Hello,

We sell effects pedals to guitarists, and players keep asking us for a stutter pedal that is played like an instrument. We want one worked by a telegraph key on top of the box, by finger or by shoe. It should look and feel like a real Morse key. We expect to sell 2,000 a year.

The player chooses between three actions: sound cut while the key is down, sound only while it is down, or an automatic stutter while it is down. The stutter must run from 150 to 1,200 beats a minute, and the player must see the beat on a dark stage. An expression pedal or a clock signal must be able to set the rate. If the supply fails, the key must still cut the sound. Settings that are seldom changed should be safe from a passing shoe.

Guitar, amplifier and control leads all have 6.35 mm plugs, which reach 30 mm into a socket. Power is 9 V DC from a 5.5 x 2.1 mm barrel plug, centre negative.

It has to fit a crowded pedalboard: no more than 140 x 80 x 85 mm with everything that sticks out, and 550 g. The key should need 3 to 10 N and travel 1.5 to 3 mm, and players want to adjust the travel without tools. People will stand on it. It must survive 700 N on the middle of the key's knob, 300 N on the knob's edge and a 100 N sideways kick. It is used indoors, in the dry.

The pedal should cost us no more than 55 euros to build, parts and labour included.

Our workshop folds and welds sheet, turns, mills, assembles by hand and has an electronics bench. Nearby we have moulders, foundries, extruders, spring makers, laser cutters, heat treaters, platers, painters, board makers and the usual catalogue houses.

Regards,
Product manager

## Design

**Where does a foot's weight go?**

The finger loads are small. The shoe decides this design: 700 N on the middle of the knob, 300 N on its edge and 100 N from the side.

A true telegraph key makes contact under the middle of its lever, so I try that first. With the knob 74.5 mm from the pivot and the contact at 22 mm, 700 N on the knob bends the lever with 700 x 52.5 = 36,750 Nmm. At 780 MPa, about the yield of hardened stainless, a 6 mm wide bar would have to be nearly 7 mm thick. The pivots would be pulled up with 1,670 N. Open contacts would also collect dirt on a stage floor.

So I put a bought momentary footswitch directly under the knob. The lever only guides the knob; the weight goes through the lever's tip into a cap on the switch plunger, then through bush and ring nut into the lid. The switch brings its own spring, contact and end stop, which also saves money. A contact screw and a domed post stay for the look of a key. The screw's head seats on the lever, and its tip is still 1.5 mm above the post at full stroke, so it can't take the load.

The switch has a 6 N spring and a 2.5 mm stroke, and closes at 1.5 mm. At rest a tail screw lands on the key base and holds the plunger in by 0.3 mm, so the key doesn't rattle. The remaining 2.2 mm at the cap becomes 2.2 x 74.5 / 67 = 2.45 mm at the knob, because the tilted lever touches the cap's near edge, 67 mm from the pivot. The force is 6 x 67 / 74.5 = 5.4 N. The tail screw and its lock nut have knurled rims, so the player sets the travel by hand.

**The key itself**

The lever is 3 mm stainless 420, 6 mm wide, with an eye at each screw. Its front end is cranked down 8 mm towards the switch; a straight one would need a much taller cap. The worst load is the shoe on the side of the knob. The load acts 13.3 mm out, and the 12 mm eye rolls over its own edge at 6 mm, so the torque is 300 x 7.3 = 2,190 Nmm. In a 6 x 3 mm bar that gives 2,190 / (0.246 x 6 x 9) = 165 MPa of shear, equal to about 290 MPa in tension. I have the lever hardened and tempered, because a full 700 N in the same place would give about 670 MPa.

Laser cutting and bending suit this outline at 2,000 a year. The holes are drilled and tapped in a jig before hardening.

Two bought dog-point screws in a U-shaped bracket form the pivot. They set the end play, 0.1 mm at each side, and with them out the lever lifts off. The bracket is 2.5 mm stainless 430, laser cut and bent, with both ears drilled in line afterwards.

The knob is a 29 mm aluminium disc on an 11 mm stem, held by an M4 screw from below. That screw's head sits in a recess in the cap, with 1 mm of room all round when the key is down. A sideways kick closes this gap, and the switch bush then takes the rest. Knob and cap are turned from 6061-T6; the knob is anodised black.

The key base is 77 x 44 x 11 mm, milled from aluminium bar. It weighs about 90 g; in brass it would be about 280 g, which the mass limit doesn't allow. The key's knurled screws, nuts and binding posts are nickel plated. The thumb nut on the two posts is also the lock nut under the tail.

**A box for sockets, board and boots**

The box is 122 x 66 mm and, with its plate, 39 mm high. I compare four ways to make it. Milling a 282 cm³ block would turn four fifths of it into chips. Folded steel could be only 1.3 mm thick within the mass limit. Its lid would see (3 / 1.3)² = 5.3 times the bending stress of a 3 mm lid, and mild steel is nowhere near that much stronger than cast aluminium. Folded aluminium could be light enough, but eight tapped posts would have to be added and the corners closed by hand. Die casting gives posts and corners in one shot, and this decides for it. The two castings hold about 75 cm³: some 205 g in aluminium A380, but about 490 g in zinc. So they are aluminium, powder coated.

Casting asks for even walls and draft. The walls grow from 2.2 mm at the seam to 2.6 mm under the lid; the lid is 3 mm because it carries the foot. Jacks need parallel seats, so the drafted wall is milled flat inside and out there, which leaves 1.7 mm.

Three jack bodies side by side need 54.6 mm, and this box has 49.6 mm between its rear screw bosses. So two jacks go in the rear wall, and the control jack in a side wall. A plug in a rear jack ends more than 8 mm short of the side jack's body. The power socket sits between the rear jacks and higher up.

**What the player sets**

A three-position toggle picks the action, and a rate knob with a clear shaft shows the beat from a two-colour LED below it. They stand on either side of the key knob. The board has a screw on both sides of each, since a shoe may land there too. Two slide switches set whether the stutter rests in sound or silence, and whether the control jack feeds an expression pedal or accepts a clock. Their buttons end flush with the side wall, out of a shoe's way.

On the board, a relay at rest connects the key switch straight across the signal, so the key still cuts the sound without power. It stays at rest for the plain cut. For the other two actions it hands the switch to a small controller, which mutes through an optical MOSFET. Relay and controller aren't in the model yet, so their room on the board has to be checked. The board is a two-layer one, with jacks, toggle, slides and rate knob soldered to it. That leaves only four loose wires, two to the footswitch and two to the power socket.

**Putting it together**

Footswitch, cap and power socket go into the box first. Knob, contact screw, tail screw and lock nut go on the lever, and the lever goes into its bracket on the key base. The key is then screwed on from inside the lid, before the board covers those screws. The board is soldered in a dummy box so that its parts line up. It goes in, the jack nuts are tightened, and only then its four screws. Slider buttons, wires and bottom plate follow.

**Check against the brief**

- Size: met. 125.8 x 69.8 x 75.2 mm, where 140 x 80 x 85 mm is allowed; the tail screw is the highest point, with the key down.
- Mass: met by calculation, about 455 g against a limit of 550 g. Castings 205 g, key base 90 g, the other key parts about 40 g, the rest bought parts, small brass parts and board.
- Key force and travel: met at the nominal spring, 5.4 N (3 to 10 N asked) and 2.45 mm (1.5 to 3 mm asked), adjustable by hand. If the player sets the travel too short, the switch rests closed.
- 700 N on the middle: to be tested. The lever bears on the cap with only about 17 MPa, but the switch's inner stop and the lid need a proof load.
- 300 N on the edge: the lever meets it, at 290 MPa against about 780 MPa. The pivots are to be tested: each takes about 140 N, and the holes leave walls of only 0.45 mm in the 3 mm plate.
- 100 N sideways: to be tested. The bracket's 3.2 mm holes let it turn by 1.3 degrees each way, so a hard kick may leave it slightly askew. If it does, the bracket needs two locating pins in the key base.
- Sockets and supply: met in size, with three 6.35 mm jacks, room for 30 mm plugs and a 5.5 x 2.1 mm barrel socket. The model doesn't show the polarity; centre negative has to be checked in the wiring plan.
- Actions, stutter rate, visible beat, outside control of the rate and cutting without power: to be tested. The controller's program, meant for 110 to 1,600 beats a minute, has yet to run on the chip.
- Seldom-changed settings: met. The slide buttons end flush with the side wall.
- Cost: not costed. Parts and labour have to be priced against the 55 euros before release. Casting, the bought footswitch, the shared thumb nut and the board-mounted controls serve it.

Two more points remain. The pivot play is 0.1 mm at nominal size, but a standard dog may be as thin as 1.75 mm, which gives 0.35 mm. This stays open: the screws must be bought with a closer dog, or the holes drilled to suit them. And nothing is sealed, which dry indoor use allows.

design.py (build123d, millimetres) builds the pieces and their assembly, and ends with product, the parts list, where each made piece names the folder of its shop programs.

FILE: design.py
"""Morse-key killswitch and stutter pedal for guitar."""
from math import asin, cos, degrees, radians, sin, sqrt, tan

from build123d import *


PITCH = {3: 0.5, 4: 0.7, 8: 0.75, 12: 0.75}  # M8 and M12 are fine threads
CLEAR = {3: 3.4, 4: 4.5}
ON = (Align.CENTER, Align.CENTER, Align.MIN)
UNDER = (Align.CENTER, Align.CENTER, Align.MAX)

# Box and bottom plate
BOX_L, BOX_W, TOP_Z, SEAM_Z, CORNER_R, EDGE_R = 122, 66, 39, 4, 5, 1.5
BOX_H, DRAFT = TOP_Z - SEAM_Z, 1
WALL, LID_T, INNER_DRAFT, INNER_R = 2.2, 3, 1.7, 1
CORNER_X, CORNER_Y, BOSS_R, BOSS_BLEND = 56, 28, 3.2, 2.5  # screw bosses
CORNERS = [(i * CORNER_X, j * CORNER_Y) for i in (-1, 1) for j in (-1, 1)]
FLOOR_T, LIP_H, LIP_T, LIP_PLAY, LOW_DRAFT, SINK_D = 2, 1.5, 1.5, 0.4, 3, 6.8
# The board is screwed down on both sides of toggle and rate pot, where a shoe may land
FRONT_PILLARS, EARTH_PILLARS = ([(x, -y), (x, y)] for x, y in ((-53, 12), (-36.5, 24)))
PILLARS, PILLAR_D = FRONT_PILLARS + EARTH_PILLARS, 6
THREAD_DEPTH, DRILL_DEPTH = 7.5, 9  # blind M3 holes

# Controls and sockets
KNOB_X, CONTROL_X, CONTROL_Y = -45.5, -46.5, 20.5
SWITCH_HOLE, TOGGLE_HOLE, POT_HOLE = 12.2, 6, 7.5
SWITCH_THREAD, SWITCH_TOP, RING_D, RING_H = 12, 3.5, 14.5, 2.2
SLOT_XS, SLOT_Z, SLOT_L, SLOT_W = (-20.5, -2), 21, 9.5, 4.5
JACK_X, JACK_Z, JACK_HOLE, AUDIO_Y = 17, 16.2, 10.5, 14
PLUG_BORE, JACK_THREAD = 6.4, 9.5  # for 6.35 mm plugs (IEC 60603-11); 3/8-32 nut
JACK_L, JACK_W, JACK_H, NOSE_D, NOSE_L = 20.6, 18.2, 15.7, 14, 3  # Neutrik NMJ6HCD2 with spacer washers on its nose
FLAT_W, FLAT_R, SPOT_D, JACK_WALL = NOSE_D + 1, 3, 16, 1.7  # parallel seats for each jack on the drafted wall
WASHER_D, WASHER_T, JACK_NUT_AF, JACK_NUT_H = 15.5, 2, 11, 2.4
POWER_Z, POWER_THREAD, POWER_HOLE, POWER_SPOT, POWER_WALL = 29, 8, 8.3, 12, 2.2  # above the audio plugs' heads
POWER_L, POWER_LUG_Y, POWER_NUT_AF, POWER_NUT_H = 16, 1.6, 10, 2
STROKE, PRELOAD, PLUNGER_D, PLUNGER_TOP, STOP_Z = 2.2, 0.3, 9.5, 13.7, -9  # at rest the lever holds the plunger in by PRELOAD
TOGGLE_D, TOGGLE_TOP, BAT_TOP, THROW = 4.8, 6.5, 13.5, 12
SHAFT_D, SHAFT_TOP = 6.35, 5
SLIDE_TRAVEL, SLIDER_W, SLIDER_L = 2, 2, 4  # C&K OS102011MA1Q
BUTTON_W, BUTTON_H, BUTTON_L, BUTTON_SOCKET = 5, 3.8, 6.5, SLIDER_W - 0.05  # pushed onto each slider through its slot, flush with the wall

# Circuit board, parts downward
BOARD_Z, BOARD_T, BOARD_FRONT, BOARD_REAR, BOARD_W = 24.3, 1.6, -57.5, 55, 59
BOARD_TOP, MOUNT_D = BOARD_Z + BOARD_T, 3.7  # the board floats on its screws until the jacks are seated
BAY_X, BAY_W, NOTCH_X, NOTCH_W, BOSS_ROOM = -37, 15, 40, 6.6, 4.5  # clear of footswitch, power socket and bosses
# Holes to the makers' footprints, as name: (x, y, diameter)
JACK_PINS = {name + side: (x, -NOSE_L - 4 - 6.35 * i, 1.4) for i, name in enumerate("SRT") for side, x in (("", 16.23 / 2), ("N", -16.23 / 2))}
SLIDE_PINS = {str(i + 2): (2 * i, -2.2, 0.9) for i in (-1, 0, 1)} | {f"lug{i}": (4.1 * i, -2.2, 1.5) for i in (-1, 1)}
POT_PINS = {str(i + 2): (-2.5 * i, 7.5, 1) for i in (-1, 0, 1)} | {f"lug{i}": (4.8 * i, 0, 1.8) for i in (-1, 1)}
TOGGLE_PINS = {str(i + 2): (2.54 * i, 0, 1.1) for i in (-1, 0, 1)}
LAMP_PINS = [{"1": (x, -1.27, 0.9), "2": (x, 1.27, 0.9)} for x in (-1.5, 1.5)]
MUTE_PINS = {str(n + 1): (i * 7.62 / 2, j * 2.54 / 2, 0.8) for n, (i, j) in enumerate(((-1, -1), (-1, 1), (1, 1), (1, -1)))}
KEY_PADS, POWER_PADS = ({"1": (x, -y, 1.1), "2": (x, y, 1.1)} for x, y in ((-30, 3), (29.5, POWER_LUG_Y)))

# Key base
BASE_X, BASE_L, BASE_W, BASE_H, BASE_BOW, BASE_R = 18.5, 77, 44, 11, 42, 3
STEP_W, STEP_H, STEP_R = 2, 1.2, 1
BASE_Z = TOP_Z + BASE_H
BASE_SCREWS = [(i * 17, j * 16) for i in (-1, 1) for j in (-1, 1)]
POST_X, POST_Y = 43.5, 11.5  # the binding posts are ornaments on the all-metal key
RECESS_D, RECESS_H = 9, 3.3  # for the posts' screw heads

# Bracket and pivot
PIVOT_X, PIVOT_H = 29, 15
PIVOT_Z = BASE_Z + PIVOT_H
EAR_W, EAR_H, EAR_SPAN, EAR_T, EAR_BEND = 10, 19, 26, 2.5, 2.5
FOOT_SCREW_Y, FOOT_HOLE = 4.5, 3.2  # ISO 273 fine; the bracket is set square as its screws are tightened
# A dog-point screw (ISO 4028) in each ear carries the lever and sets its end play; with these out, the lever lifts off.
PIVOT_THREAD, PIVOT_L, DOG_D, DOG_L, END_PLAY = 3, 6, 2, 1.5, 0.1
PIVOT_HOLE, PIVOT_DEPTH = DOG_D + 0.1, DOG_L + 0.5
SHOULDER_Y = EAR_SPAN / 2 - PIVOT_L + DOG_L - END_PLAY

# Lever, measured from the pivot
LEVER_T, LEVER_W, LEVER_BEND, NECK_R = 3, 6, 6, 3
KNOB_ARM, CONTACT_ARM, TAIL_ARM = PIVOT_X - KNOB_X, 22, 21
CRANK_ARM, CRANK_DROP, CRANK_ANGLE = 40, 8, 22
CRANK_RUN = CRANK_DROP / tan(radians(CRANK_ANGLE))
TIP_EYE_D, CONTACT_EYE_D, TAIL_EYE_D, ARM_W, ARM_R = 12, 10, 11, 5, 10
EYE_Z = -CRANK_DROP - LEVER_T / 2
POSTS, DOME_H = [(PIVOT_X - CONTACT_ARM, 0), (POST_X, -POST_Y), (POST_X, POST_Y)], 8

# The knob is screwed to the lever, which presses the cap of the footswitch and lies flat on it at the end of the stroke.
KNOB_D, KNOB_T, KNOB_H, KNOB_EDGE, STEM_D = 29, 3, 11.5, 1.2, 11
KNOB_SCREW, KNOB_THREAD, KNOB_DRILL = 4, 8.2, 9.3
CAP_D, CAP_H, BREAK = 16, 12, 0.5
CAP_Z = PIVOT_Z + EYE_Z + STROKE - CAP_H
CAP_BORE, CAP_DEPTH, GRUB_Z = PLUNGER_D + 0.1, TOP_Z + PLUNGER_TOP - CAP_Z, 3.5
HEAD_ROOM = 2.8  # the knob screw's head lies in the cap, which stops a sideways kick
SWING = degrees(asin(STROKE / (KNOB_ARM - CAP_D / 2 + BREAK)))
LEVER_AT = Location((PIVOT_X, 0, PIVOT_Z), (0, SWING, 0))

# Knurled screws and nuts. The contact screw's head seats on the lever, so its tip never reaches the dome and only the footswitch ends the stroke.
TAIL_THREAD, TAIL_L, TAIL_HEAD_D, TAIL_HEAD_H = 4, 20, 9.5, 4.5
CONTACT_THREAD, CONTACT_L, CONTACT_HEAD_D, CONTACT_HEAD_H = 3, 7, 7.5, 5
NUT_D, NUT_H, COLLAR_D, COLLAR_H = 11.5, 4, 7, 3
RELIEF_W = 0.9
TAIL_TIP_Z = ((TAIL_ARM + TAIL_THREAD / 2 - BREAK) * sin(radians(SWING)) - PIVOT_H) / cos(radians(SWING))


def inside(half, z):
    """Distance of the drafted wall's inner face from the middle of the box at height z."""
    return half - WALL - (z - SEAM_Z) * tan(radians(INNER_DRAFT))


def side_place(x, z, y):
    return Location((x, -y, z), (0, 0, 180))


def rear_place(y, z, x):
    return Location((x, y, z), (0, 0, -90))


# Sockets and slide switches face their own +y; the board lies upside down.
BOARD_AT = Location((0, 0, BOARD_TOP), (180, 0, 0))
SIDE_SEAT, REAR_SEAT = (inside(size / 2, JACK_Z - FLAT_W / 2) for size in (BOX_W, BOX_L))
JACKS_AT = [rear_place(-AUDIO_Y, JACK_Z, REAR_SEAT), rear_place(AUDIO_Y, JACK_Z, REAR_SEAT), side_place(JACK_X, JACK_Z, SIDE_SEAT)]
MOUTHS_AT = [at * Pos(Y=JACK_WALL) * Rot(-90, 0, 0) for at in JACKS_AT]
POWER_X = inside(BOX_L / 2, POWER_Z + POWER_NUT_AF / 2) + POWER_WALL
POWER_AT = Location((POWER_X, 0, POWER_Z), (0, 90, 0))
SLIDES_AT = [side_place(x, SLOT_Z, inside(BOX_W / 2, BOARD_Z) - SLIDER_L - 0.2) for x in SLOT_XS]
TOGGLE_AT, POT_AT = (Location((CONTROL_X, y, BOARD_TOP)) for y in (-CONTROL_Y, CONTROL_Y))
MUTE_AT = Location((4, 15))
SOLDERED = dict(zip(("J1", "J2", "J3"), ((at, JACK_PINS) for at in JACKS_AT))) | {
    "J4": (Location(), POWER_PADS), "SW1": (Location(), KEY_PADS), "SW2": (TOGGLE_AT, TOGGLE_PINS),
    "SW3": (SLIDES_AT[0], SLIDE_PINS), "SW4": (SLIDES_AT[1], SLIDE_PINS), "RV1": (POT_AT, POT_PINS),
    "D3": (POT_AT, LAMP_PINS[0]), "D4": (POT_AT, LAMP_PINS[1]), "U3": (MUTE_AT, MUTE_PINS)}
PADS = {ref: {n: (*tuple((at * Pos(x, y)).position)[:2], d) for n, (x, y, d) in pins.items()} for ref, (at, pins) in SOLDERED.items()}


def blind_thread(size, thread=THREAD_DEPTH, drill=DRILL_DEPTH):
    Hole(size / 2, thread)
    Hole((size - PITCH[size]) / 2, drill)


def drafted(outline, z, height, angle):
    """A prism that narrows away from its outline at z."""
    with BuildPart() as p:
        extrude(outline, amount=abs(height))
        draft(p.faces().filter_by(Plane.XY, reverse=True), Plane.XY, angle)
    return Pos(Z=z) * (p.part if height > 0 else Rot(180, 0, 0) * p.part)


def room_outline(inset=0):
    """The inside of the box at the seam, round the four corner bosses."""
    with BuildSketch() as s:
        x, y = BOX_L / 2 - WALL - inset, BOX_W / 2 - WALL - inset
        Rectangle(2 * x, 2 * y)
        with GridLocations(2 * CORNER_X + 10, 2 * CORNER_Y + 10, 2, 2):
            RectangleRounded(10 + 2 * (BOSS_R + inset), 10 + 2 * (BOSS_R + inset), BOSS_R, mode=Mode.SUBTRACT)
        fillet([v for v in s.vertices() if abs(v.X) > x - 0.01 or abs(v.Y) > y - 0.01], BOSS_BLEND)
    return s.sketch


def box_envelope():
    with BuildPart() as p:
        with BuildSketch():
            RectangleRounded(BOX_L, BOX_W, CORNER_R)
        extrude(amount=BOX_H, taper=DRAFT)
        fillet(p.edges().group_by(Axis.Z)[-1], EDGE_R)
    return p.part


def box_casting():
    ceiling = BOX_H - LID_T
    with BuildPart() as room:
        add(drafted(room_outline(), 0, ceiling, INNER_DRAFT))
        with Locations([(x, y, BOARD_TOP - SEAM_Z) for x, y in EARTH_PILLARS]):
            Cone(PILLAR_D / 2, PILLAR_D / 2 + ceiling * tan(radians(LOW_DRAFT)), ceiling, align=ON, mode=Mode.SUBTRACT)
        for x, y in FRONT_PILLARS:  # these grow out of the front wall
            with BuildSketch(Plane.XY.offset(BOARD_TOP - SEAM_Z)), Locations((x - PILLAR_D / 2, y)):
                SlotCenterToCenter(PILLAR_D, PILLAR_D)
            extrude(amount=BOX_H, taper=-LOW_DRAFT, mode=Mode.SUBTRACT)
        roots = [e for e in room.edges().filter_by_position(Axis.Z, BOARD_TOP - SEAM_Z - 0.01, ceiling) if e.center().X < -inside(BOX_L / 2, TOP_Z)]
        fillet(room.edges().group_by(Axis.Z)[-1] + roots, INNER_R)
    with BuildPart() as p:
        add(box_envelope())
        add(room.part, mode=Mode.SUBTRACT)
    return p.part


def make_box():
    with BuildPart() as p:
        add(box_casting())
        with BuildSketch(Plane.XY.offset(BOX_H)):
            for x, y, d in ((KNOB_X, 0, SWITCH_HOLE), (CONTROL_X, -CONTROL_Y, TOGGLE_HOLE), (CONTROL_X, CONTROL_Y, POT_HOLE)):
                with Locations((x, y)):
                    Circle(d / 2)
            with Locations((BASE_X, 0)), Locations(BASE_SCREWS):
                Circle(CLEAR[3] / 2)
        extrude(amount=-LID_T, mode=Mode.SUBTRACT)
        with BuildSketch(Plane.XZ.offset(BOX_W / 2)):
            with Locations([(x, SLOT_Z - SEAM_Z) for x in SLOT_XS]):
                SlotOverall(SLOT_L, SLOT_W)
        extrude(amount=-2 * WALL, mode=Mode.SUBTRACT)
        with Locations(Pos(Z=-SEAM_Z) * POWER_AT):
            Cylinder(POWER_SPOT / 2, WALL, align=ON, mode=Mode.SUBTRACT)
            Hole(POWER_HOLE / 2, 2 * WALL)
        with BuildSketch(*[Pos(Z=FLAT_W / 2 - SEAM_Z) * at for at in JACKS_AT]):
            with Locations((0, -FLAT_R)):
                SlotCenterToCenter(FLAT_W, 2 * FLAT_R)
        extrude(amount=-JACK_Z, mode=Mode.SUBTRACT)
        with Locations([Pos(Z=-SEAM_Z) * at for at in MOUTHS_AT]):
            Cylinder(SPOT_D / 2, WALL, align=ON, mode=Mode.SUBTRACT)
            Hole(JACK_HOLE / 2, WALL)
        with Locations(CORNERS + [(x, y, BOARD_TOP - SEAM_Z) for x, y in PILLARS]):
            blind_thread(3)
    return p.part


def plate_envelope():
    with BuildPart() as p:
        with BuildSketch(Plane.XY.offset(SEAM_Z)):
            RectangleRounded(BOX_L, BOX_W, CORNER_R)
        extrude(amount=-SEAM_Z, taper=LOW_DRAFT)
        fillet(p.edges().group_by(Axis.Z)[0], EDGE_R)
    return p.part


def plate_casting():
    with BuildPart() as p:
        add(plate_envelope())
        add(drafted(room_outline(LIP_PLAY), SEAM_Z, LIP_H, LOW_DRAFT))
        add(drafted(room_outline(LIP_PLAY + LIP_T), SEAM_Z + LIP_H, FLOOR_T - SEAM_Z - LIP_H, LOW_DRAFT), mode=Mode.SUBTRACT)
        fillet(p.edges().filter_by_position(Axis.Z, FLOOR_T - 0.01, FLOOR_T + 0.01).filter_by(Plane.XY), INNER_R)
    return p.part


def make_bottom_plate():
    with BuildPart() as p:
        add(plate_casting())
        with Locations(-Plane.XY), Locations(CORNERS):
            CounterSinkHole(CLEAR[3] / 2, SINK_D / 2, counter_sink_angle=90)
    return p.part


def base_outline(inset=0):
    with BuildSketch() as s:
        Rectangle(BASE_L + 2, BASE_W - 2 * inset)
        for side in (-1, 1):
            with Locations((side * (BASE_L / 2 - BASE_BOW), 0)):
                Circle(BASE_BOW - inset, mode=Mode.INTERSECT)
        fillet([v for v in s.vertices() if abs(v.Y) > 1], BASE_R - inset / 2)
    return s.sketch


def make_key_base():
    with BuildPart() as p:
        for inset, height in ((0, BASE_H - STEP_H), (STEP_W, BASE_H)):
            extrude(base_outline(inset), amount=height)
            fillet(p.edges().group_by(Axis.Z)[-1], STEP_R)
        with Locations([(PIVOT_X - BASE_X, y, BASE_H) for y in (-FOOT_SCREW_Y, FOOT_SCREW_Y)]):
            blind_thread(3)
        with Locations(BASE_SCREWS):
            blind_thread(3)
        with Locations([Location((x - BASE_X, y, 0), (180, 0, 0)) for x, y in POSTS]):
            CounterBoreHole(CLEAR[4] / 2, RECESS_D / 2, RECESS_H)
    return p.part


def make_bracket():
    with BuildPart() as p:
        with BuildSketch(Plane.YZ) as section:
            Rectangle(EAR_SPAN, EAR_H, align=(Align.CENTER, Align.MIN))
            fillet(section.vertices().group_by(Axis.Y)[0], EAR_BEND + EAR_T)
            with Locations((0, EAR_T + EAR_H)):
                RectangleRounded(EAR_SPAN - 2 * EAR_T, 2 * EAR_H, EAR_BEND, mode=Mode.SUBTRACT)
        extrude(amount=EAR_W, both=True)
        with BuildSketch(Plane.XZ):
            SlotOverall(2 * EAR_H, EAR_W, rotation=90)
            with Locations((0, PIVOT_H)):
                Circle(PIVOT_THREAD / 2, mode=Mode.SUBTRACT)
        extrude(amount=EAR_SPAN, both=True, mode=Mode.INTERSECT)
        with Locations((0, -FOOT_SCREW_Y), (0, FOOT_SCREW_Y)):
            Hole(FOOT_HOLE / 2)
    return p.part


def lever_outline(knob_arm=KNOB_ARM):
    """A bar with three eyes and two flared cross arms."""
    with BuildSketch() as s:
        with Locations(((TAIL_ARM - knob_arm) / 2, 0)):
            Rectangle(knob_arm + TAIL_ARM, LEVER_W)
        for x, d in ((-knob_arm, TIP_EYE_D), (-CONTACT_ARM, CONTACT_EYE_D), (TAIL_ARM, TAIL_EYE_D)):
            with Locations((x, 0)):
                Circle(d / 2)
        fillet([v for v in s.vertices() if abs(abs(v.Y) - LEVER_W / 2) < 0.01], NECK_R)
        flare = ARM_W / 2 + sqrt(ARM_R**2 - (ARM_R + LEVER_W / 2 - SHOULDER_Y) ** 2)
        Rectangle(2 * flare, 2 * SHOULDER_Y)
        with GridLocations(2 * flare, LEVER_W + 2 * ARM_R, 2, 2):
            Circle(ARM_R, mode=Mode.SUBTRACT)
    return s.sketch


def make_lever():
    with BuildPart() as p:
        with BuildSketch(Plane.XZ):
            with BuildLine():
                FilletPolyline((TAIL_ARM + TAIL_EYE_D, 0), (-CRANK_ARM, 0), (-CRANK_ARM - CRANK_RUN, -CRANK_DROP),
                               (-KNOB_ARM - TIP_EYE_D, -CRANK_DROP), radius=LEVER_BEND + LEVER_T / 2)
                offset(amount=LEVER_T / 2)
            make_face()
        extrude(amount=EAR_SPAN, both=True)
        extrude(lever_outline(), amount=2 * CRANK_DROP, both=True, mode=Mode.INTERSECT)
        with Locations([Location((0, s * SHOULDER_Y, 0), (-s * 90, 0, 0)) for s in (-1, 1)]):
            Hole(PIVOT_HOLE / 2, PIVOT_DEPTH)
        for x, d in ((-KNOB_ARM, CLEAR[KNOB_SCREW]), (-CONTACT_ARM, CONTACT_THREAD), (TAIL_ARM, TAIL_THREAD)):
            with Locations((x, 0)):
                Hole(d / 2)
    return p.part


def make_knob():
    with BuildPart() as p:
        with Locations((0, 0, KNOB_H)):
            Cylinder(KNOB_D / 2, KNOB_T, align=UNDER)
        fillet(p.edges().filter_by(GeomType.CIRCLE), KNOB_EDGE)
        Cylinder(STEM_D / 2, KNOB_H - KNOB_T, align=ON)
        fillet([e for e in p.edges().filter_by(GeomType.CIRCLE) if abs(e.radius - STEM_D / 2) < 0.01 and e.center().Z > 1], KNOB_EDGE)
        blind_thread(KNOB_SCREW, KNOB_THREAD, KNOB_DRILL)
    return p.part


def make_cap():
    with BuildPart() as p:
        Cylinder(CAP_D / 2, CAP_H, align=ON)
        chamfer(p.edges().filter_by(GeomType.CIRCLE), BREAK)
        with Locations((0, 0, CAP_H)):
            Hole(CAP_BORE / 2, HEAD_ROOM)
        Hole(CAP_BORE / 2, CAP_DEPTH)
        with Locations(Location((0, CAP_D / 2, GRUB_Z), (90, 0, 0))):  # M3 set screw
            Hole(3 / 2, CAP_D / 2)
    return p.part


def knurled_screw(size, length, head_d, head_h):
    """The rim of the head is knurled, and the thread ends in a relief under it."""
    with BuildPart() as p:
        Cylinder(head_d / 2, head_h, align=ON)
        chamfer(p.edges().filter_by(GeomType.CIRCLE), BREAK)
        Cylinder(size / 2 - 0.7 * PITCH[size], RELIEF_W, align=UNDER)
        with Locations((0, 0, -RELIEF_W)):
            Cylinder(size / 2, length - RELIEF_W, align=UNDER)
        chamfer(p.edges().group_by(Axis.Z)[0], BREAK)
    return p.part


def make_tail_screw():
    return knurled_screw(TAIL_THREAD, TAIL_L, TAIL_HEAD_D, TAIL_HEAD_H)


def make_contact_screw():
    return knurled_screw(CONTACT_THREAD, CONTACT_L, CONTACT_HEAD_D, CONTACT_HEAD_H)


def make_thumb_nut():
    """The rim is knurled; two sit on the binding posts and one locks the tail screw."""
    with BuildPart() as p:
        with Locations((0, 0, COLLAR_H)):
            Cylinder(NUT_D / 2, NUT_H, align=ON)
        chamfer(p.edges().filter_by(GeomType.CIRCLE), BREAK)
        Cylinder(COLLAR_D / 2, COLLAR_H, align=ON)
        Hole(TAIL_THREAD / 2)
    return p.part


def board_outline():
    with BuildSketch() as s:
        with Locations((BOARD_FRONT, 0)):
            Rectangle(BOARD_REAR - BOARD_FRONT, BOARD_W, align=(Align.MIN, Align.CENTER))
        with GridLocations(2 * CORNER_X + 10, 2 * CORNER_Y + 10, 2, 2):
            RectangleRounded(10 + 2 * BOSS_ROOM, 10 + 2 * BOSS_ROOM, BOSS_ROOM, mode=Mode.SUBTRACT)
        for x, width, end in ((BAY_X, BAY_W, Align.MAX), (NOTCH_X, NOTCH_W, Align.MIN)):
            with Locations((x, 0)):
                Rectangle(BOX_L, width, align=(end, Align.CENTER), mode=Mode.SUBTRACT)
        fillet([v for v in s.vertices() if round(v.X, 1) in (BOARD_FRONT, BAY_X, NOTCH_X, BOARD_REAR) or abs(v.Y) > BOARD_W / 2 - 0.01], INNER_R)
    return s.sketch


def make_board():
    with BuildPart() as p:
        extrude(board_outline(), amount=BOARD_T)
        with BuildSketch():
            with Locations(PILLARS):
                Circle(MOUNT_D / 2)
            for x, y, d in (hole for pads in PADS.values() for hole in pads.values()):
                with Locations((x, -y)):
                    Circle(d / 2)
        extrude(amount=BOARD_T, mode=Mode.SUBTRACT)
    return p.part

# Bought parts, with usual outlines and round leads

def leads(pins, low, high):
    for x, y, hole in pins.values():
        with Locations((x, y, low)):
            Cylinder((hole - 0.3) / 2, high - low, align=ON)


def hexagon(af, height):
    with BuildPart() as p:
        with BuildSketch():
            RegularPolygon(af / 2, 6, major_radius=False)
        extrude(amount=height)
        with BuildSketch(Plane.XZ):
            Polygon((0, 0), (af / 2, 0), (af / 2 + 0.85 * height, height / 2), (af / 2, height), (0, height), align=None)
        revolve(axis=Axis.Z, mode=Mode.INTERSECT)
    return p.part


def make_screw(size, length, head_d, head_h, crown, key=None):
    """Cap, button or pan head, with a hexagon socket or a cross recess."""
    with BuildPart() as p:
        Cylinder(head_d / 2, head_h, align=ON)
        fillet(p.edges().group_by(Axis.Z)[-1], crown)
        Cylinder(size / 2, length, align=UNDER)
        with BuildSketch(Plane.XY.offset(head_h)):
            if key:
                RegularPolygon(key / 2, 6, major_radius=False)
            else:
                Rectangle(size, size / 4)
                Rectangle(size / 4, size)
        extrude(amount=-head_h / 2, mode=Mode.SUBTRACT)
    return p.part


def make_plate_screw():
    with BuildPart() as p:
        Cone(1.5, 3.36, 1.86, align=UNDER)
        Cylinder(1.5, 10, align=UNDER)
        with BuildSketch():
            RegularPolygon(1, 6, major_radius=False)
        extrude(amount=-1.2, mode=Mode.SUBTRACT)
    return p.part


def make_set_screw(length, dog=0):
    with BuildPart() as p:
        Cylinder(1.5, length - dog, align=UNDER)
        chamfer(p.edges().group_by(Axis.Z)[0], 0.2)
        Cylinder(DOG_D / 2, length, align=UNDER)
        with BuildSketch():
            RegularPolygon(0.75, 6, major_radius=False)
        extrude(amount=-1.2, mode=Mode.SUBTRACT)
    return p.part


def make_nut(size, af, height):
    with BuildPart() as p:
        add(hexagon(af, height))
        Hole(size / 2)
    return p.part


def make_dome_nut():
    with BuildPart() as p:
        Cylinder(3.25, DOME_H, align=ON)
        fillet(p.edges().group_by(Axis.Z)[-1], 3.1)
        add(hexagon(7, 3.2))
        Hole(2, 4.8)
    return p.part


def make_washer(bore, d, t):
    with BuildPart() as p:
        Cylinder(d / 2, t, align=ON)
        Hole(bore / 2)
    return p.part


def make_ring_nut():
    """Two slots in its face take a pin wrench."""
    with BuildPart() as p:
        Cylinder(RING_D / 2, RING_H, align=ON)
        chamfer(p.edges().group_by(Axis.Z)[-1], BREAK)
        Hole(SWITCH_THREAD / 2)
        with Locations((0, 0, RING_H)):
            Box(RING_D, 1.5, 0.8, align=UNDER, mode=Mode.SUBTRACT)
    return p.part


def make_footswitch():
    """Its own spring returns knob and lever, and its plunger ends the stroke. z = 0 is the top of the lid."""
    with BuildPart() as p:
        with Locations((0, 0, SWITCH_TOP)):
            Cylinder(SWITCH_THREAD / 2, SWITCH_TOP + 8, align=UNDER)
        chamfer(p.edges().group_by(Axis.Z)[-1], BREAK)
        with Locations((0, 0, -8)):
            Box(13, 13, 15, align=UNDER)
        with Locations([(0, y, -23) for _, y, _ in KEY_PADS.values()]):
            Box(2.5, 0.5, 4, align=UNDER)
        Hole(PLUNGER_D / 2 + 0.05, -STOP_Z)
        with Locations((0, 0, STOP_Z + PRELOAD)):
            Cylinder(PLUNGER_D / 2 + 0.8, 2 + PRELOAD + STROKE, align=UNDER, mode=Mode.SUBTRACT)
    return p.part


def make_plunger():
    with BuildPart() as p:
        with Locations((0, 0, STOP_Z)):
            Cylinder(PLUNGER_D / 2, PLUNGER_TOP - STOP_Z, align=ON)
            Cylinder(PLUNGER_D / 2 + 0.7, 2, align=UNDER)
    return p.part


def make_toggle():
    top = TOP_Z + TOGGLE_TOP - BOARD_TOP
    with BuildPart() as p:
        Box(8.2, 5.2, 9.5, align=ON)
        Cylinder(TOGGLE_D / 2, top, align=ON)
        leads(TOGGLE_PINS, -3, 0)
        with Locations((0, 0, top - 2)):
            Sphere(1.75, mode=Mode.SUBTRACT)
            Cylinder(1.45, 2, align=ON, mode=Mode.SUBTRACT)
    return p.part


def make_bat():
    with BuildPart() as p:
        Cone(0.9, 1.4, BAT_TOP - TOGGLE_TOP + 2, align=ON)
        fillet(p.edges().group_by(Axis.Z)[-1], 0.8)
        Sphere(1.7)
    return p.part


def make_rate_pot():
    with BuildPart() as p:
        Box(9.5, 9.7, 7, align=ON)
        with Locations((0, 6, 0)):
            Box(7, 4.5, 1.5, align=ON)
        for pins in (POT_PINS, *LAMP_PINS):
            leads(pins, -3, 0)
        with Locations((0, 0, 2)):
            Cylinder(SHAFT_D / 2 + 0.05, 5, align=ON, mode=Mode.SUBTRACT)
            Cylinder(4.1, 1.1, align=ON, mode=Mode.SUBTRACT)
    return p.part


def make_rate_shaft():
    height = TOP_Z + SHAFT_TOP - BOARD_TOP - 2
    with BuildPart() as p:
        Cylinder(SHAFT_D / 2, height, align=ON)
        chamfer(p.edges().group_by(Axis.Z)[-1], BREAK)
        Cylinder(4, 1, align=ON)
        with Locations((0, 0, height)), PolarLocations(SHAFT_D / 2, 18):
            Cylinder(0.3, SHAFT_TOP - 1, align=UNDER, mode=Mode.SUBTRACT)
        with Locations((-SHAFT_D / 2, 0, height)):
            Box(SHAFT_D, 0.8, 1, mode=Mode.SUBTRACT)
    return p.part


def make_slide_switch():
    top = BOARD_Z - SLOT_Z
    with BuildPart() as p:
        with Locations((0, 0, top)):
            Box(8.6, 4.4, 2 * top, align=(Align.CENTER, Align.MAX, Align.MAX))
        leads(SLIDE_PINS, top, top + 3)
        Box(SLIDER_W + SLIDE_TRAVEL, 4, SLIDER_W + 0.1, mode=Mode.SUBTRACT)
        with Locations((0, -2, 0)):
            Box(5 + SLIDE_TRAVEL, 1.6, 3.1, mode=Mode.SUBTRACT)
    return p.part


def make_slider():
    with BuildPart() as p:
        with Locations((0, -2, 0)):
            Box(5, 1.5, 3)
            Box(SLIDER_W, 2 + SLIDER_L, SLIDER_W, align=(Align.CENTER, Align.MIN, Align.CENTER))
    return p.part


def make_slider_button():
    """y = 0 is the tip of the slider; the face is ribbed for a fingertip."""
    grip = SLIDER_L - 0.2
    with BuildPart() as p:
        with BuildSketch(Plane.XZ.offset(grip)):
            SlotOverall(BUTTON_W, BUTTON_H)
        extrude(amount=-BUTTON_L)
        Box(BUTTON_SOCKET, grip, BUTTON_SOCKET, align=(Align.CENTER, Align.MAX, Align.CENTER), mode=Mode.SUBTRACT)
        with Locations([(i * BUTTON_W / 4, BUTTON_L - grip, 0) for i in (-1, 0, 1)]):
            Cylinder(0.3, 2 * BUTTON_H, mode=Mode.SUBTRACT)
    return p.part


def make_jack():
    top = BOARD_Z - JACK_Z
    with BuildPart() as p:
        with Locations((0, -NOSE_L, top)):
            Box(JACK_W, JACK_L, JACK_H, align=(Align.CENTER, Align.MAX, Align.MAX))
        leads(JACK_PINS, top, top + 3)
        with Locations(Plane.XZ):
            Cylinder(NOSE_D / 2, NOSE_L, align=ON)
            Hole(JACK_THREAD / 2, 7.5)
            Hole(PLUG_BORE / 2)
    return p.part


def make_jack_washer():
    with BuildPart() as p:
        Cylinder(WASHER_D / 2, WASHER_T, align=ON)
        chamfer(p.edges().group_by(Axis.Z)[-1], 1)
        Hole(JACK_THREAD / 2 + 0.15)
    return p.part


def make_jack_nut():
    with BuildPart() as p:
        add(hexagon(JACK_NUT_AF, JACK_NUT_H), rotation=(0, 0, 30))
        Cylinder(JACK_THREAD / 2, 10, align=UNDER)
        with Locations((0, 0, JACK_NUT_H)):
            CounterSinkHole(PLUG_BORE / 2, PLUG_BORE / 2 + BREAK)
    return p.part


def make_power_socket():
    """For a 5.5 x 2.1 mm barrel plug."""
    with BuildPart() as p:
        Cylinder(5.25, 2, align=ON)
        chamfer(p.edges().group_by(Axis.Z)[-1], BREAK)
        Cylinder(POWER_THREAD / 2, 8, align=UNDER)
        Cylinder(3.5, POWER_L - 4, align=UNDER)
        with Locations([(0, y, 0) for y in (-POWER_LUG_Y, POWER_LUG_Y)]):
            Box(2.5, 0.5, POWER_L, align=UNDER)
        with BuildSketch(Plane.XY.offset(2)):
            Circle(2.9)
            Circle(1, mode=Mode.SUBTRACT)
        extrude(amount=-9.5, mode=Mode.SUBTRACT)
    return p.part


if __name__ == "__main__":
    flip, lid_z, bat_z = Rot(180, 0, 0), TOP_Z - LID_T, TOP_Z + TOGGLE_TOP - 2
    knob_at = LEVER_AT * Pos(-KNOB_ARM, 0, EYE_Z + LEVER_T)
    sliders = [at * Pos(X=-SLIDE_TRAVEL / 2) for at in SLIDES_AT]
    base_screws = [Pos(BASE_X + x, y, lid_z) * flip for x, y in BASE_SCREWS]
    posts = [Pos(x, y, BASE_Z) for x, y in POSTS]
    foot_screws = [Pos(PIVOT_X, s * FOOT_SCREW_Y, BASE_Z + EAR_T) for s in (-1, 1)]
    board_screws = [Pos(x, y, BOARD_Z) * flip for x, y in PILLARS]
    under_base, under_lid, on_washer = Pos(Z=RECESS_H - BASE_H) * flip, Pos(KNOB_X, 0, lid_z) * flip, Pos(Z=0.5)
    thumb_nut = make_thumb_nut()
    assembly = Compound(children=[
        Pos(Z=SEAM_Z) * make_box(),  # Box-1
        Pos() * make_bottom_plate(),  # Bottom plate-1
        *[Pos(x, y) * flip * make_plate_screw() for x, y in CORNERS],  # Plate screw
        Pos(BASE_X, 0, TOP_Z) * make_key_base(),  # Key base-1
        *[at * make_washer(3.2, 7, 0.5) for at in base_screws + foot_screws + board_screws],  # Lock washer
        *[at * on_washer * make_screw(3, 10, 5.6, 2.4, 1.2) for at in base_screws],  # Base screw
        Pos(PIVOT_X, 0, BASE_Z) * make_bracket(),  # Bracket-1
        *[at * on_washer * make_screw(3, 8, 5.5, 3, 0.3, 2.5) for at in foot_screws],  # Bracket screw
        *[Pos(PIVOT_X, s * EAR_SPAN / 2, PIVOT_Z) * Rot(-s * 90, 0, 0) * make_set_screw(PIVOT_L, DOG_L) for s in (-1, 1)],  # Pivot screw
        posts[0] * under_base * make_screw(4, 12, 8, 3.1, 1.6),  # Anvil screw-1
        posts[0] * make_dome_nut(),  # Dome nut-1
        *[at * under_base * make_screw(4, 20, 8, 3.1, 1.6) for at in posts[1:]],  # Post screw
        *[at * make_washer(4.3, 9, 0.8) for at in posts[1:]],  # Post washer
        *[at * Pos(Z=0.8) * make_nut(4, 7, 3.2) for at in posts[1:]],  # Post nut
        *[at * Pos(Z=0.8 + 3.2) * thumb_nut for at in posts[1:]],  # Thumb nut
        LEVER_AT * make_lever(),  # Lever-1
        knob_at * make_knob(),  # Knob-1
        knob_at * Pos(Z=-LEVER_T) * flip * make_screw(KNOB_SCREW, 10, 7.6, 2.2, 1.9, 2.5),  # Knob screw-1
        LEVER_AT * Pos(-CONTACT_ARM, 0, LEVER_T / 2) * make_contact_screw(),  # Contact screw-1
        LEVER_AT * Pos(TAIL_ARM, 0, TAIL_TIP_Z + TAIL_L) * make_tail_screw(),  # Tail screw-1
        LEVER_AT * Pos(TAIL_ARM, 0, -LEVER_T / 2 - NUT_H - COLLAR_H) * thumb_nut,  # Thumb nut-3
        Pos(KNOB_X, 0, TOP_Z) * make_footswitch(),  # Footswitch-1
        Pos(KNOB_X, 0, TOP_Z) * make_plunger(),  # Plunger-1
        under_lid * make_washer(SWITCH_HOLE, 16, 0.5),  # Switch washer-1
        under_lid * on_washer * make_nut(SWITCH_THREAD, 14, 2.5),  # Switch nut-1
        Pos(KNOB_X, 0, TOP_Z) * make_ring_nut(),  # Ring nut-1
        Pos(KNOB_X, 0, CAP_Z) * make_cap(),  # Cap-1
        Pos(KNOB_X, PLUNGER_D / 2 + 3, CAP_Z + GRUB_Z) * Rot(-90, 0, 0) * make_set_screw(3),  # Set screw-1
        BOARD_AT * make_board(),  # Board-1
        *[at * on_washer * make_screw(3, 8, 5.6, 2.4, 1.2) for at in board_screws],  # Board screw
        TOGGLE_AT * make_toggle(),  # Toggle-1
        Pos(CONTROL_X, -CONTROL_Y, bat_z) * make_bat(),  # Bat-1
        POT_AT * make_rate_pot(),  # Rate pot-1
        POT_AT * Pos(Z=2) * make_rate_shaft(),  # Rate shaft-1
        *[at * make_slide_switch() for at in SLIDES_AT],  # Slide switch
        *[at * make_slider() for at in sliders],  # Slider
        *[at * Pos(Y=SLIDER_L) * make_slider_button() for at in sliders],  # Slider button
        *[at * make_jack() for at in JACKS_AT],  # Jack
        *[at * make_jack_washer() for at in MOUTHS_AT],  # Jack washer
        *[at * Pos(Z=WASHER_T) * make_jack_nut() for at in MOUTHS_AT],  # Jack nut
        POWER_AT * make_power_socket(),  # Power socket-1
        POWER_AT * Pos(Z=-POWER_WALL) * flip * make_nut(POWER_THREAD, POWER_NUT_AF, POWER_NUT_H),  # Power nut-1
    ])

    def made(folder, material, finish, *threads):
        return {"folder": folder, "material": material, "finish": finish, "threads": list(threads)}

    def unit(name, finish, material, grams, *threads):
        return {"bought": name, "finish": finish, "material": material, "grams": grams, "threads": list(threads)}

    def thread(male, d, start, end, pitch=None):
        return {"male": male, "d": d, "pitch": pitch or PITCH[d], "from": start, "to": end}

    def copies(name, count):
        return [f"{name}-{i + 1}" for i in range(count)]

    def put(names, way, travel=30):
        return {"put": names, "from": way, "travel": travel}

    up, down, near, far, rear, front = [0, 0, 1], [0, 0, -1], [0, -1, 0], [0, 1, 0], [1, 0, 0], [-1, 0, 0]
    lever_up = LEVER_AT.z_axis.direction
    copper = "#b9714b paint"
    footswitch = "momentary footswitch SPST-NO, M12 x 0.75, spring return 6 N, 2.5 mm stroke, closing at 1.5 mm, 24 V 1 A"
    toggle = "sub-miniature toggle switch SPDT on-off-on, board mount, 20 V 0.4 A"
    pot = "potentiometer 10k, 9 mm (RD901F pattern), with clear shaft and red/blue LED"
    slide = "right-angle slide switch SPDT C&K OS102011MA1Q, board mount, 12 V 0.1 A"
    lock_washers = copies("Lock washer", 10)
    on_board = ["Toggle-1", "Rate pot-1", *copies("Slide switch", 2), *copies("Jack", 3)]

    product = {
        "name": "Morse-key killswitch and stutter pedal",
        "yearly": 2000,
        "pieces": {
            "Box": made("box", "aluminium A380", copper),
            "Bottom plate": made("bottom_plate", "aluminium A380", copper),
            "Key base": made("key_base", "aluminium 6061-T6", "black anodised"),
            "Bracket": made("bracket", "stainless steel 430", "stainless steel",
                            *[thread(False, PIVOT_THREAD, [0, s * EAR_SPAN / 2, PIVOT_H], [0, s * (EAR_SPAN / 2 - EAR_T), PIVOT_H]) for s in (-1, 1)]),
            "Lever": made("lever", "stainless steel 420", "stainless steel",
                          *[thread(False, d, [x, 0, -LEVER_T / 2], [x, 0, LEVER_T / 2]) for x, d in ((-CONTACT_ARM, CONTACT_THREAD), (TAIL_ARM, TAIL_THREAD))]),
            "Knob": made("knob", "aluminium 6061-T6", "black anodised", thread(False, KNOB_SCREW, [0, 0, 0], [0, 0, KNOB_THREAD])),
            "Cap": made("cap", "aluminium 6061-T6", "aluminium"),
            "Contact screw": made("contact_screw", "brass C360", "nickel", thread(True, CONTACT_THREAD, [0, 0, -RELIEF_W], [0, 0, -CONTACT_L])),
            "Tail screw": made("tail_screw", "brass C360", "nickel", thread(True, TAIL_THREAD, [0, 0, -RELIEF_W], [0, 0, -TAIL_L])),
            "Thumb nut": made("thumb_nut", "brass C360", "nickel", thread(False, TAIL_THREAD, [0, 0, 0], [0, 0, NUT_H + COLLAR_H])),
            "Board": made("board", "FR4", "green"),
            "Plate screw": {"bought": "ISO10642 M3x10"},
            "Base screw": {"bought": "ISO7045 M3x10"},
            "Lock washer": {"bought": "DIN137 M3", "finish": "stainless steel"},
            "Bracket screw": {"bought": "ISO4762 M3x8", "finish": "stainless steel"},
            "Anvil screw": {"bought": "ISO7045 M4x12"},
            "Dome nut": {"bought": "DIN1587 M4", "finish": "nickel"},
            "Post screw": {"bought": "ISO7045 M4x20", "finish": "nickel"},
            "Post washer": {"bought": "ISO7089 M4", "finish": "nickel"},
            "Post nut": {"bought": "ISO4032 M4", "finish": "nickel"},
            "Knob screw": {"bought": "ISO7380 M4x10"},
            "Pivot screw": unit("dog-point set screw ISO 4028 M3x6, 45H", "zinc steel", "steel", 0.2, thread(True, PIVOT_THREAD, [0, 0, 0], [0, 0, DOG_L - PIVOT_L])),
            "Set screw": {"bought": "ISO4026 M3x3"},
            "Board screw": {"bought": "ISO7045 M3x8"},
            "Footswitch": unit(footswitch, "nickel", "brass", 12, thread(True, SWITCH_THREAD, [0, 0, SWITCH_TOP], [0, 0, -8])),
            "Plunger": unit(footswitch, "nickel", "brass", 8),
            "Switch nut": unit("panel nut M12 x 0.75, 14 across flats", "nickel", "brass", 1.5, thread(False, SWITCH_THREAD, [0, 0, 0], [0, 0, 2.5])),
            "Switch washer": unit("toothed lock washer for a 12 mm bush", "nickel", "steel", 0.3),
            "Ring nut": unit("slotted panel ring nut M12 x 0.75", "nickel", "brass", 0.8, thread(False, SWITCH_THREAD, [0, 0, 0], [0, 0, RING_H])),
            "Toggle": unit(toggle, "nickel", "brass", 3),
            "Bat": unit(toggle, "chrome", "brass", 0.4),
            "Rate pot": unit(pot, "black plastic", "PBT", 3),
            "Rate shaft": unit(pot, "clear", "PC", 0.6),
            "Slide switch": unit(slide, "black plastic", "PA6", 0.8),
            "Slider": unit(slide, "black plastic", "PA6", 0.1),
            "Slider button": unit("push-on button for a 2 x 2 mm slide switch actuator", "black plastic", "ABS", 0.1),
            "Jack": unit("6.35 mm TRS jack socket Neutrik NMJ6HCD2, switched, board mount", "black plastic", "PA6", 7,
                         thread(False, JACK_THREAD, [0, 0, 0], [0, -7.5, 0], 0.794)),
            "Jack washer": unit("bezel washer for 6.35 mm jack", "black plastic", "PA6", 0.2),
            "Jack nut": unit("ferrule nut 3/8-32 for 6.35 mm jack", "chrome", "brass", 4, thread(True, JACK_THREAD, [0, 0, 0], [0, 0, -10], 0.794)),
            "Power socket": unit("DC barrel socket 5.5 x 2.1, insulated, panel mount M8 x 0.75, 24 V 2 A", "black plastic", "PBT", 2,
                                 thread(True, POWER_THREAD, [0, 0, 0], [0, 0, -8])),
            "Power nut": unit("panel nut M8 x 0.75, 10 across flats", "nickel", "brass", 0.6, thread(False, POWER_THREAD, [0, 0, 0], [0, 0, POWER_NUT_H])),
        },
        "bodies": {
            "frame": ["Box-1"],
            "lever": ["Lever-1", "Knob-1", "Knob screw-1", "Contact screw-1", "Tail screw-1", "Thumb nut-3"],
            "plunger": ["Plunger-1", "Cap-1", "Set screw-1"],
            "bat": ["Bat-1"], "rate shaft": ["Rate shaft-1"],
            "burst slider": ["Slider-1", "Slider button-1"], "control slider": ["Slider-2", "Slider button-2"],
        },
        "joins": [
            *[[f"Slider button-{i}", f"Slider-{i}", "press"] for i in (1, 2)],
            *[[name, "Board-1", "solder"] for name in on_board],
            # Screwed in with removable threadlocker
            *[[name, "Bracket-1", "glue"] for name in copies("Pivot screw", 2)],
            ["Knob screw-1", "Knob-1", "glue"], ["Set screw-1", "Cap-1", "glue"], ["Dome nut-1", "Anvil screw-1", "glue"],
        ],
        "joints": [
            # A finger or foot on the knob presses it through the lever's tip; the spring inside the footswitch lifts both
            {"name": "press", "type": "slide", "on": "frame", "moves": "plunger", "at": [KNOB_X, 0, TOP_Z], "axis": down, "range": [0, STROKE], "holds_by": "hand"},
            {"name": "key", "type": "hinge", "on": "frame", "moves": "lever", "at": [PIVOT_X, 0, PIVOT_Z], "axis": near, "range": [0, SWING]},
            {"name": "mode", "type": "hinge", "on": "frame", "moves": "bat", "at": [CONTROL_X, -CONTROL_Y, bat_z], "axis": far,
             "range": [-THROW, THROW], "holds_by": ["Toggle-1", "Bat-1"]},
            {"name": "rate", "type": "hinge", "on": "frame", "moves": "rate shaft", "at": [CONTROL_X, CONTROL_Y, TOP_Z], "axis": down,
             "range": [-150, 150], "holds_by": ["Rate pot-1", "Rate shaft-1"]},
            *[{"name": name, "type": "slide", "on": "frame", "moves": f"{name} slider", "at": list(at.position), "axis": [-1, 0, 0],
               "range": [0, SLIDE_TRAVEL], "holds_by": [f"Slide switch-{i}", f"Slider-{i}"]} for i, name, at in zip((1, 2), ("burst", "control"), SLIDES_AT)],
        ],
        # The switch's spring and the lever's weight keep tip and cap together, up to where the tail screw lands
        "followers": [{"joint": "key", "between": ["Lever-1", "Cap-1"], "toward": 1}],
        "stops": [{"joint": "key", "at": 0, "between": ["Tail screw-1", "Key base-1"]},
                  {"joint": "key", "at": SWING, "between": ["Lever-1", "Cap-1"]},
                  {"joint": "press", "at": STROKE, "between": ["Plunger-1", "Footswitch-1"]}],

        # Two wires each from footswitch and power socket, soldered to the board before the plate goes on
        "cables": [*[{"d": 1.4, "finish": colour, "through": [["frame", [KNOB_X, y, TOP_Z - 26], [1, 0, -0.5]], ["frame", [x, y, BOARD_Z], up]]}
                     for (x, y, _), colour in zip(KEY_PADS.values(), ("black plastic", "white plastic"))],
                   *[{"d": 1.4, "finish": colour, "through": [["frame", [POWER_X - POWER_L + 1, y, POWER_Z - 1], down], ["frame", [NOTCH_X - 3, y, JACK_Z], front],
                                                              ["frame", [x, y, BOARD_Z], up]]}
                     for (x, y, _), colour in zip(POWER_PADS.values(), ("black plastic", "red plastic"))]],
        "order": [
            {"put": ["Box-1"]},
            {"group": "switch", "steps": [{"put": ["Footswitch-1", "Plunger-1"]}, put(["Switch nut-1"], up), put(["Switch washer-1"], up)]},
            put(["@switch"], down, 60),
            put(["Ring nut-1"], up),
            put(["Cap-1"], up),
            put(["Set screw-1"], far, 10),
            put(["Power socket-1"], rear),
            put(["Power nut-1"], front, 20),
            {"group": "lever", "steps": [
                {"put": ["Lever-1"]},
                put(["Knob-1", "Contact screw-1", "Tail screw-1"], lever_up),
                put(["Knob screw-1", "Thumb nut-3"], -lever_up)]},
            {"group": "key", "steps": [
                {"put": ["Key base-1"]},
                put(["Bracket-1"], up),
                put(lock_washers[4:6], up),
                put(copies("Bracket screw", 2), up),
                put(["Anvil screw-1", *copies("Post screw", 2)], down),
                put(["Dome nut-1", *copies("Post washer", 2)], up),
                put(copies("Post nut", 2), up),
                put(copies("Thumb nut", 2), up),
                put(["@lever"], up),
                put(["Pivot screw-1"], near, 10),
                put(["Pivot screw-2"], far, 10)]},
            put(["@key"], up),
            put(lock_washers[:4], down, 45),
            put(copies("Base screw", 4), down, 50),
            # The controller is programmed first; jacks and controls are soldered with the board in a dummy box
            {"group": "board", "steps": [
                {"put": ["Board-1"]},
                put(copies("Jack", 3), down),
                put(["Slide switch-1", "Slider-1"], down),
                put(["Slide switch-2", "Slider-2"], down),
                put(["Toggle-1", "Bat-1"], up),
                put(["Rate pot-1", "Rate shaft-1"], up)]},
            put(["@board"], down, 60),
            put(["Jack washer-1", "Jack washer-2"], rear),
            put(["Jack washer-3"], near),
            put(["Jack nut-1", "Jack nut-2"], rear),
            put(["Jack nut-3"], near),
            put(lock_washers[6:], down, 40),
            put(copies("Board screw", 4), down, 40),
            put(copies("Slider button", 2), near, 10),
            put(["Bottom plate-1"], down),
            put(copies("Plate screw", 4), down),
        ],
        "show": [
            {"move": {"mode": THROW}, "seconds": 0.5},
            *[{"move": {"press": depth}, "seconds": time} for time in (0.25, 0.25, 0.5) for depth in (STROKE, 0)],
            {"move": {"mode": 0, "burst": SLIDE_TRAVEL}, "seconds": 0.6},
            {"move": {"press": STROKE}, "light": True, "seconds": 0.4},
            {"move": {"rate": 140}, "light": True, "seconds": 1.5},
            {"move": {"press": 0}, "seconds": 0.4},
        ],
        "carries": [{"on": ["Knob-1"], "newtons": 700}],
        "spec": {"size": [124.5, 69.9, 75.7], "grams": 400, "volts": 9, "watts": 0.54,
                 "loads": [{"on": "Knob-1", "newtons": 300, "way": down, "at": (knob_at * Pos(KNOB_EDGE - KNOB_D / 2, 0, KNOB_H)).position},  # a shoe on the rim
                           {"on": "Knob-1", "newtons": 100, "way": far, "at": (knob_at * Pos(0, -KNOB_D / 2, KNOB_H - KNOB_T / 2)).position}]},
    }
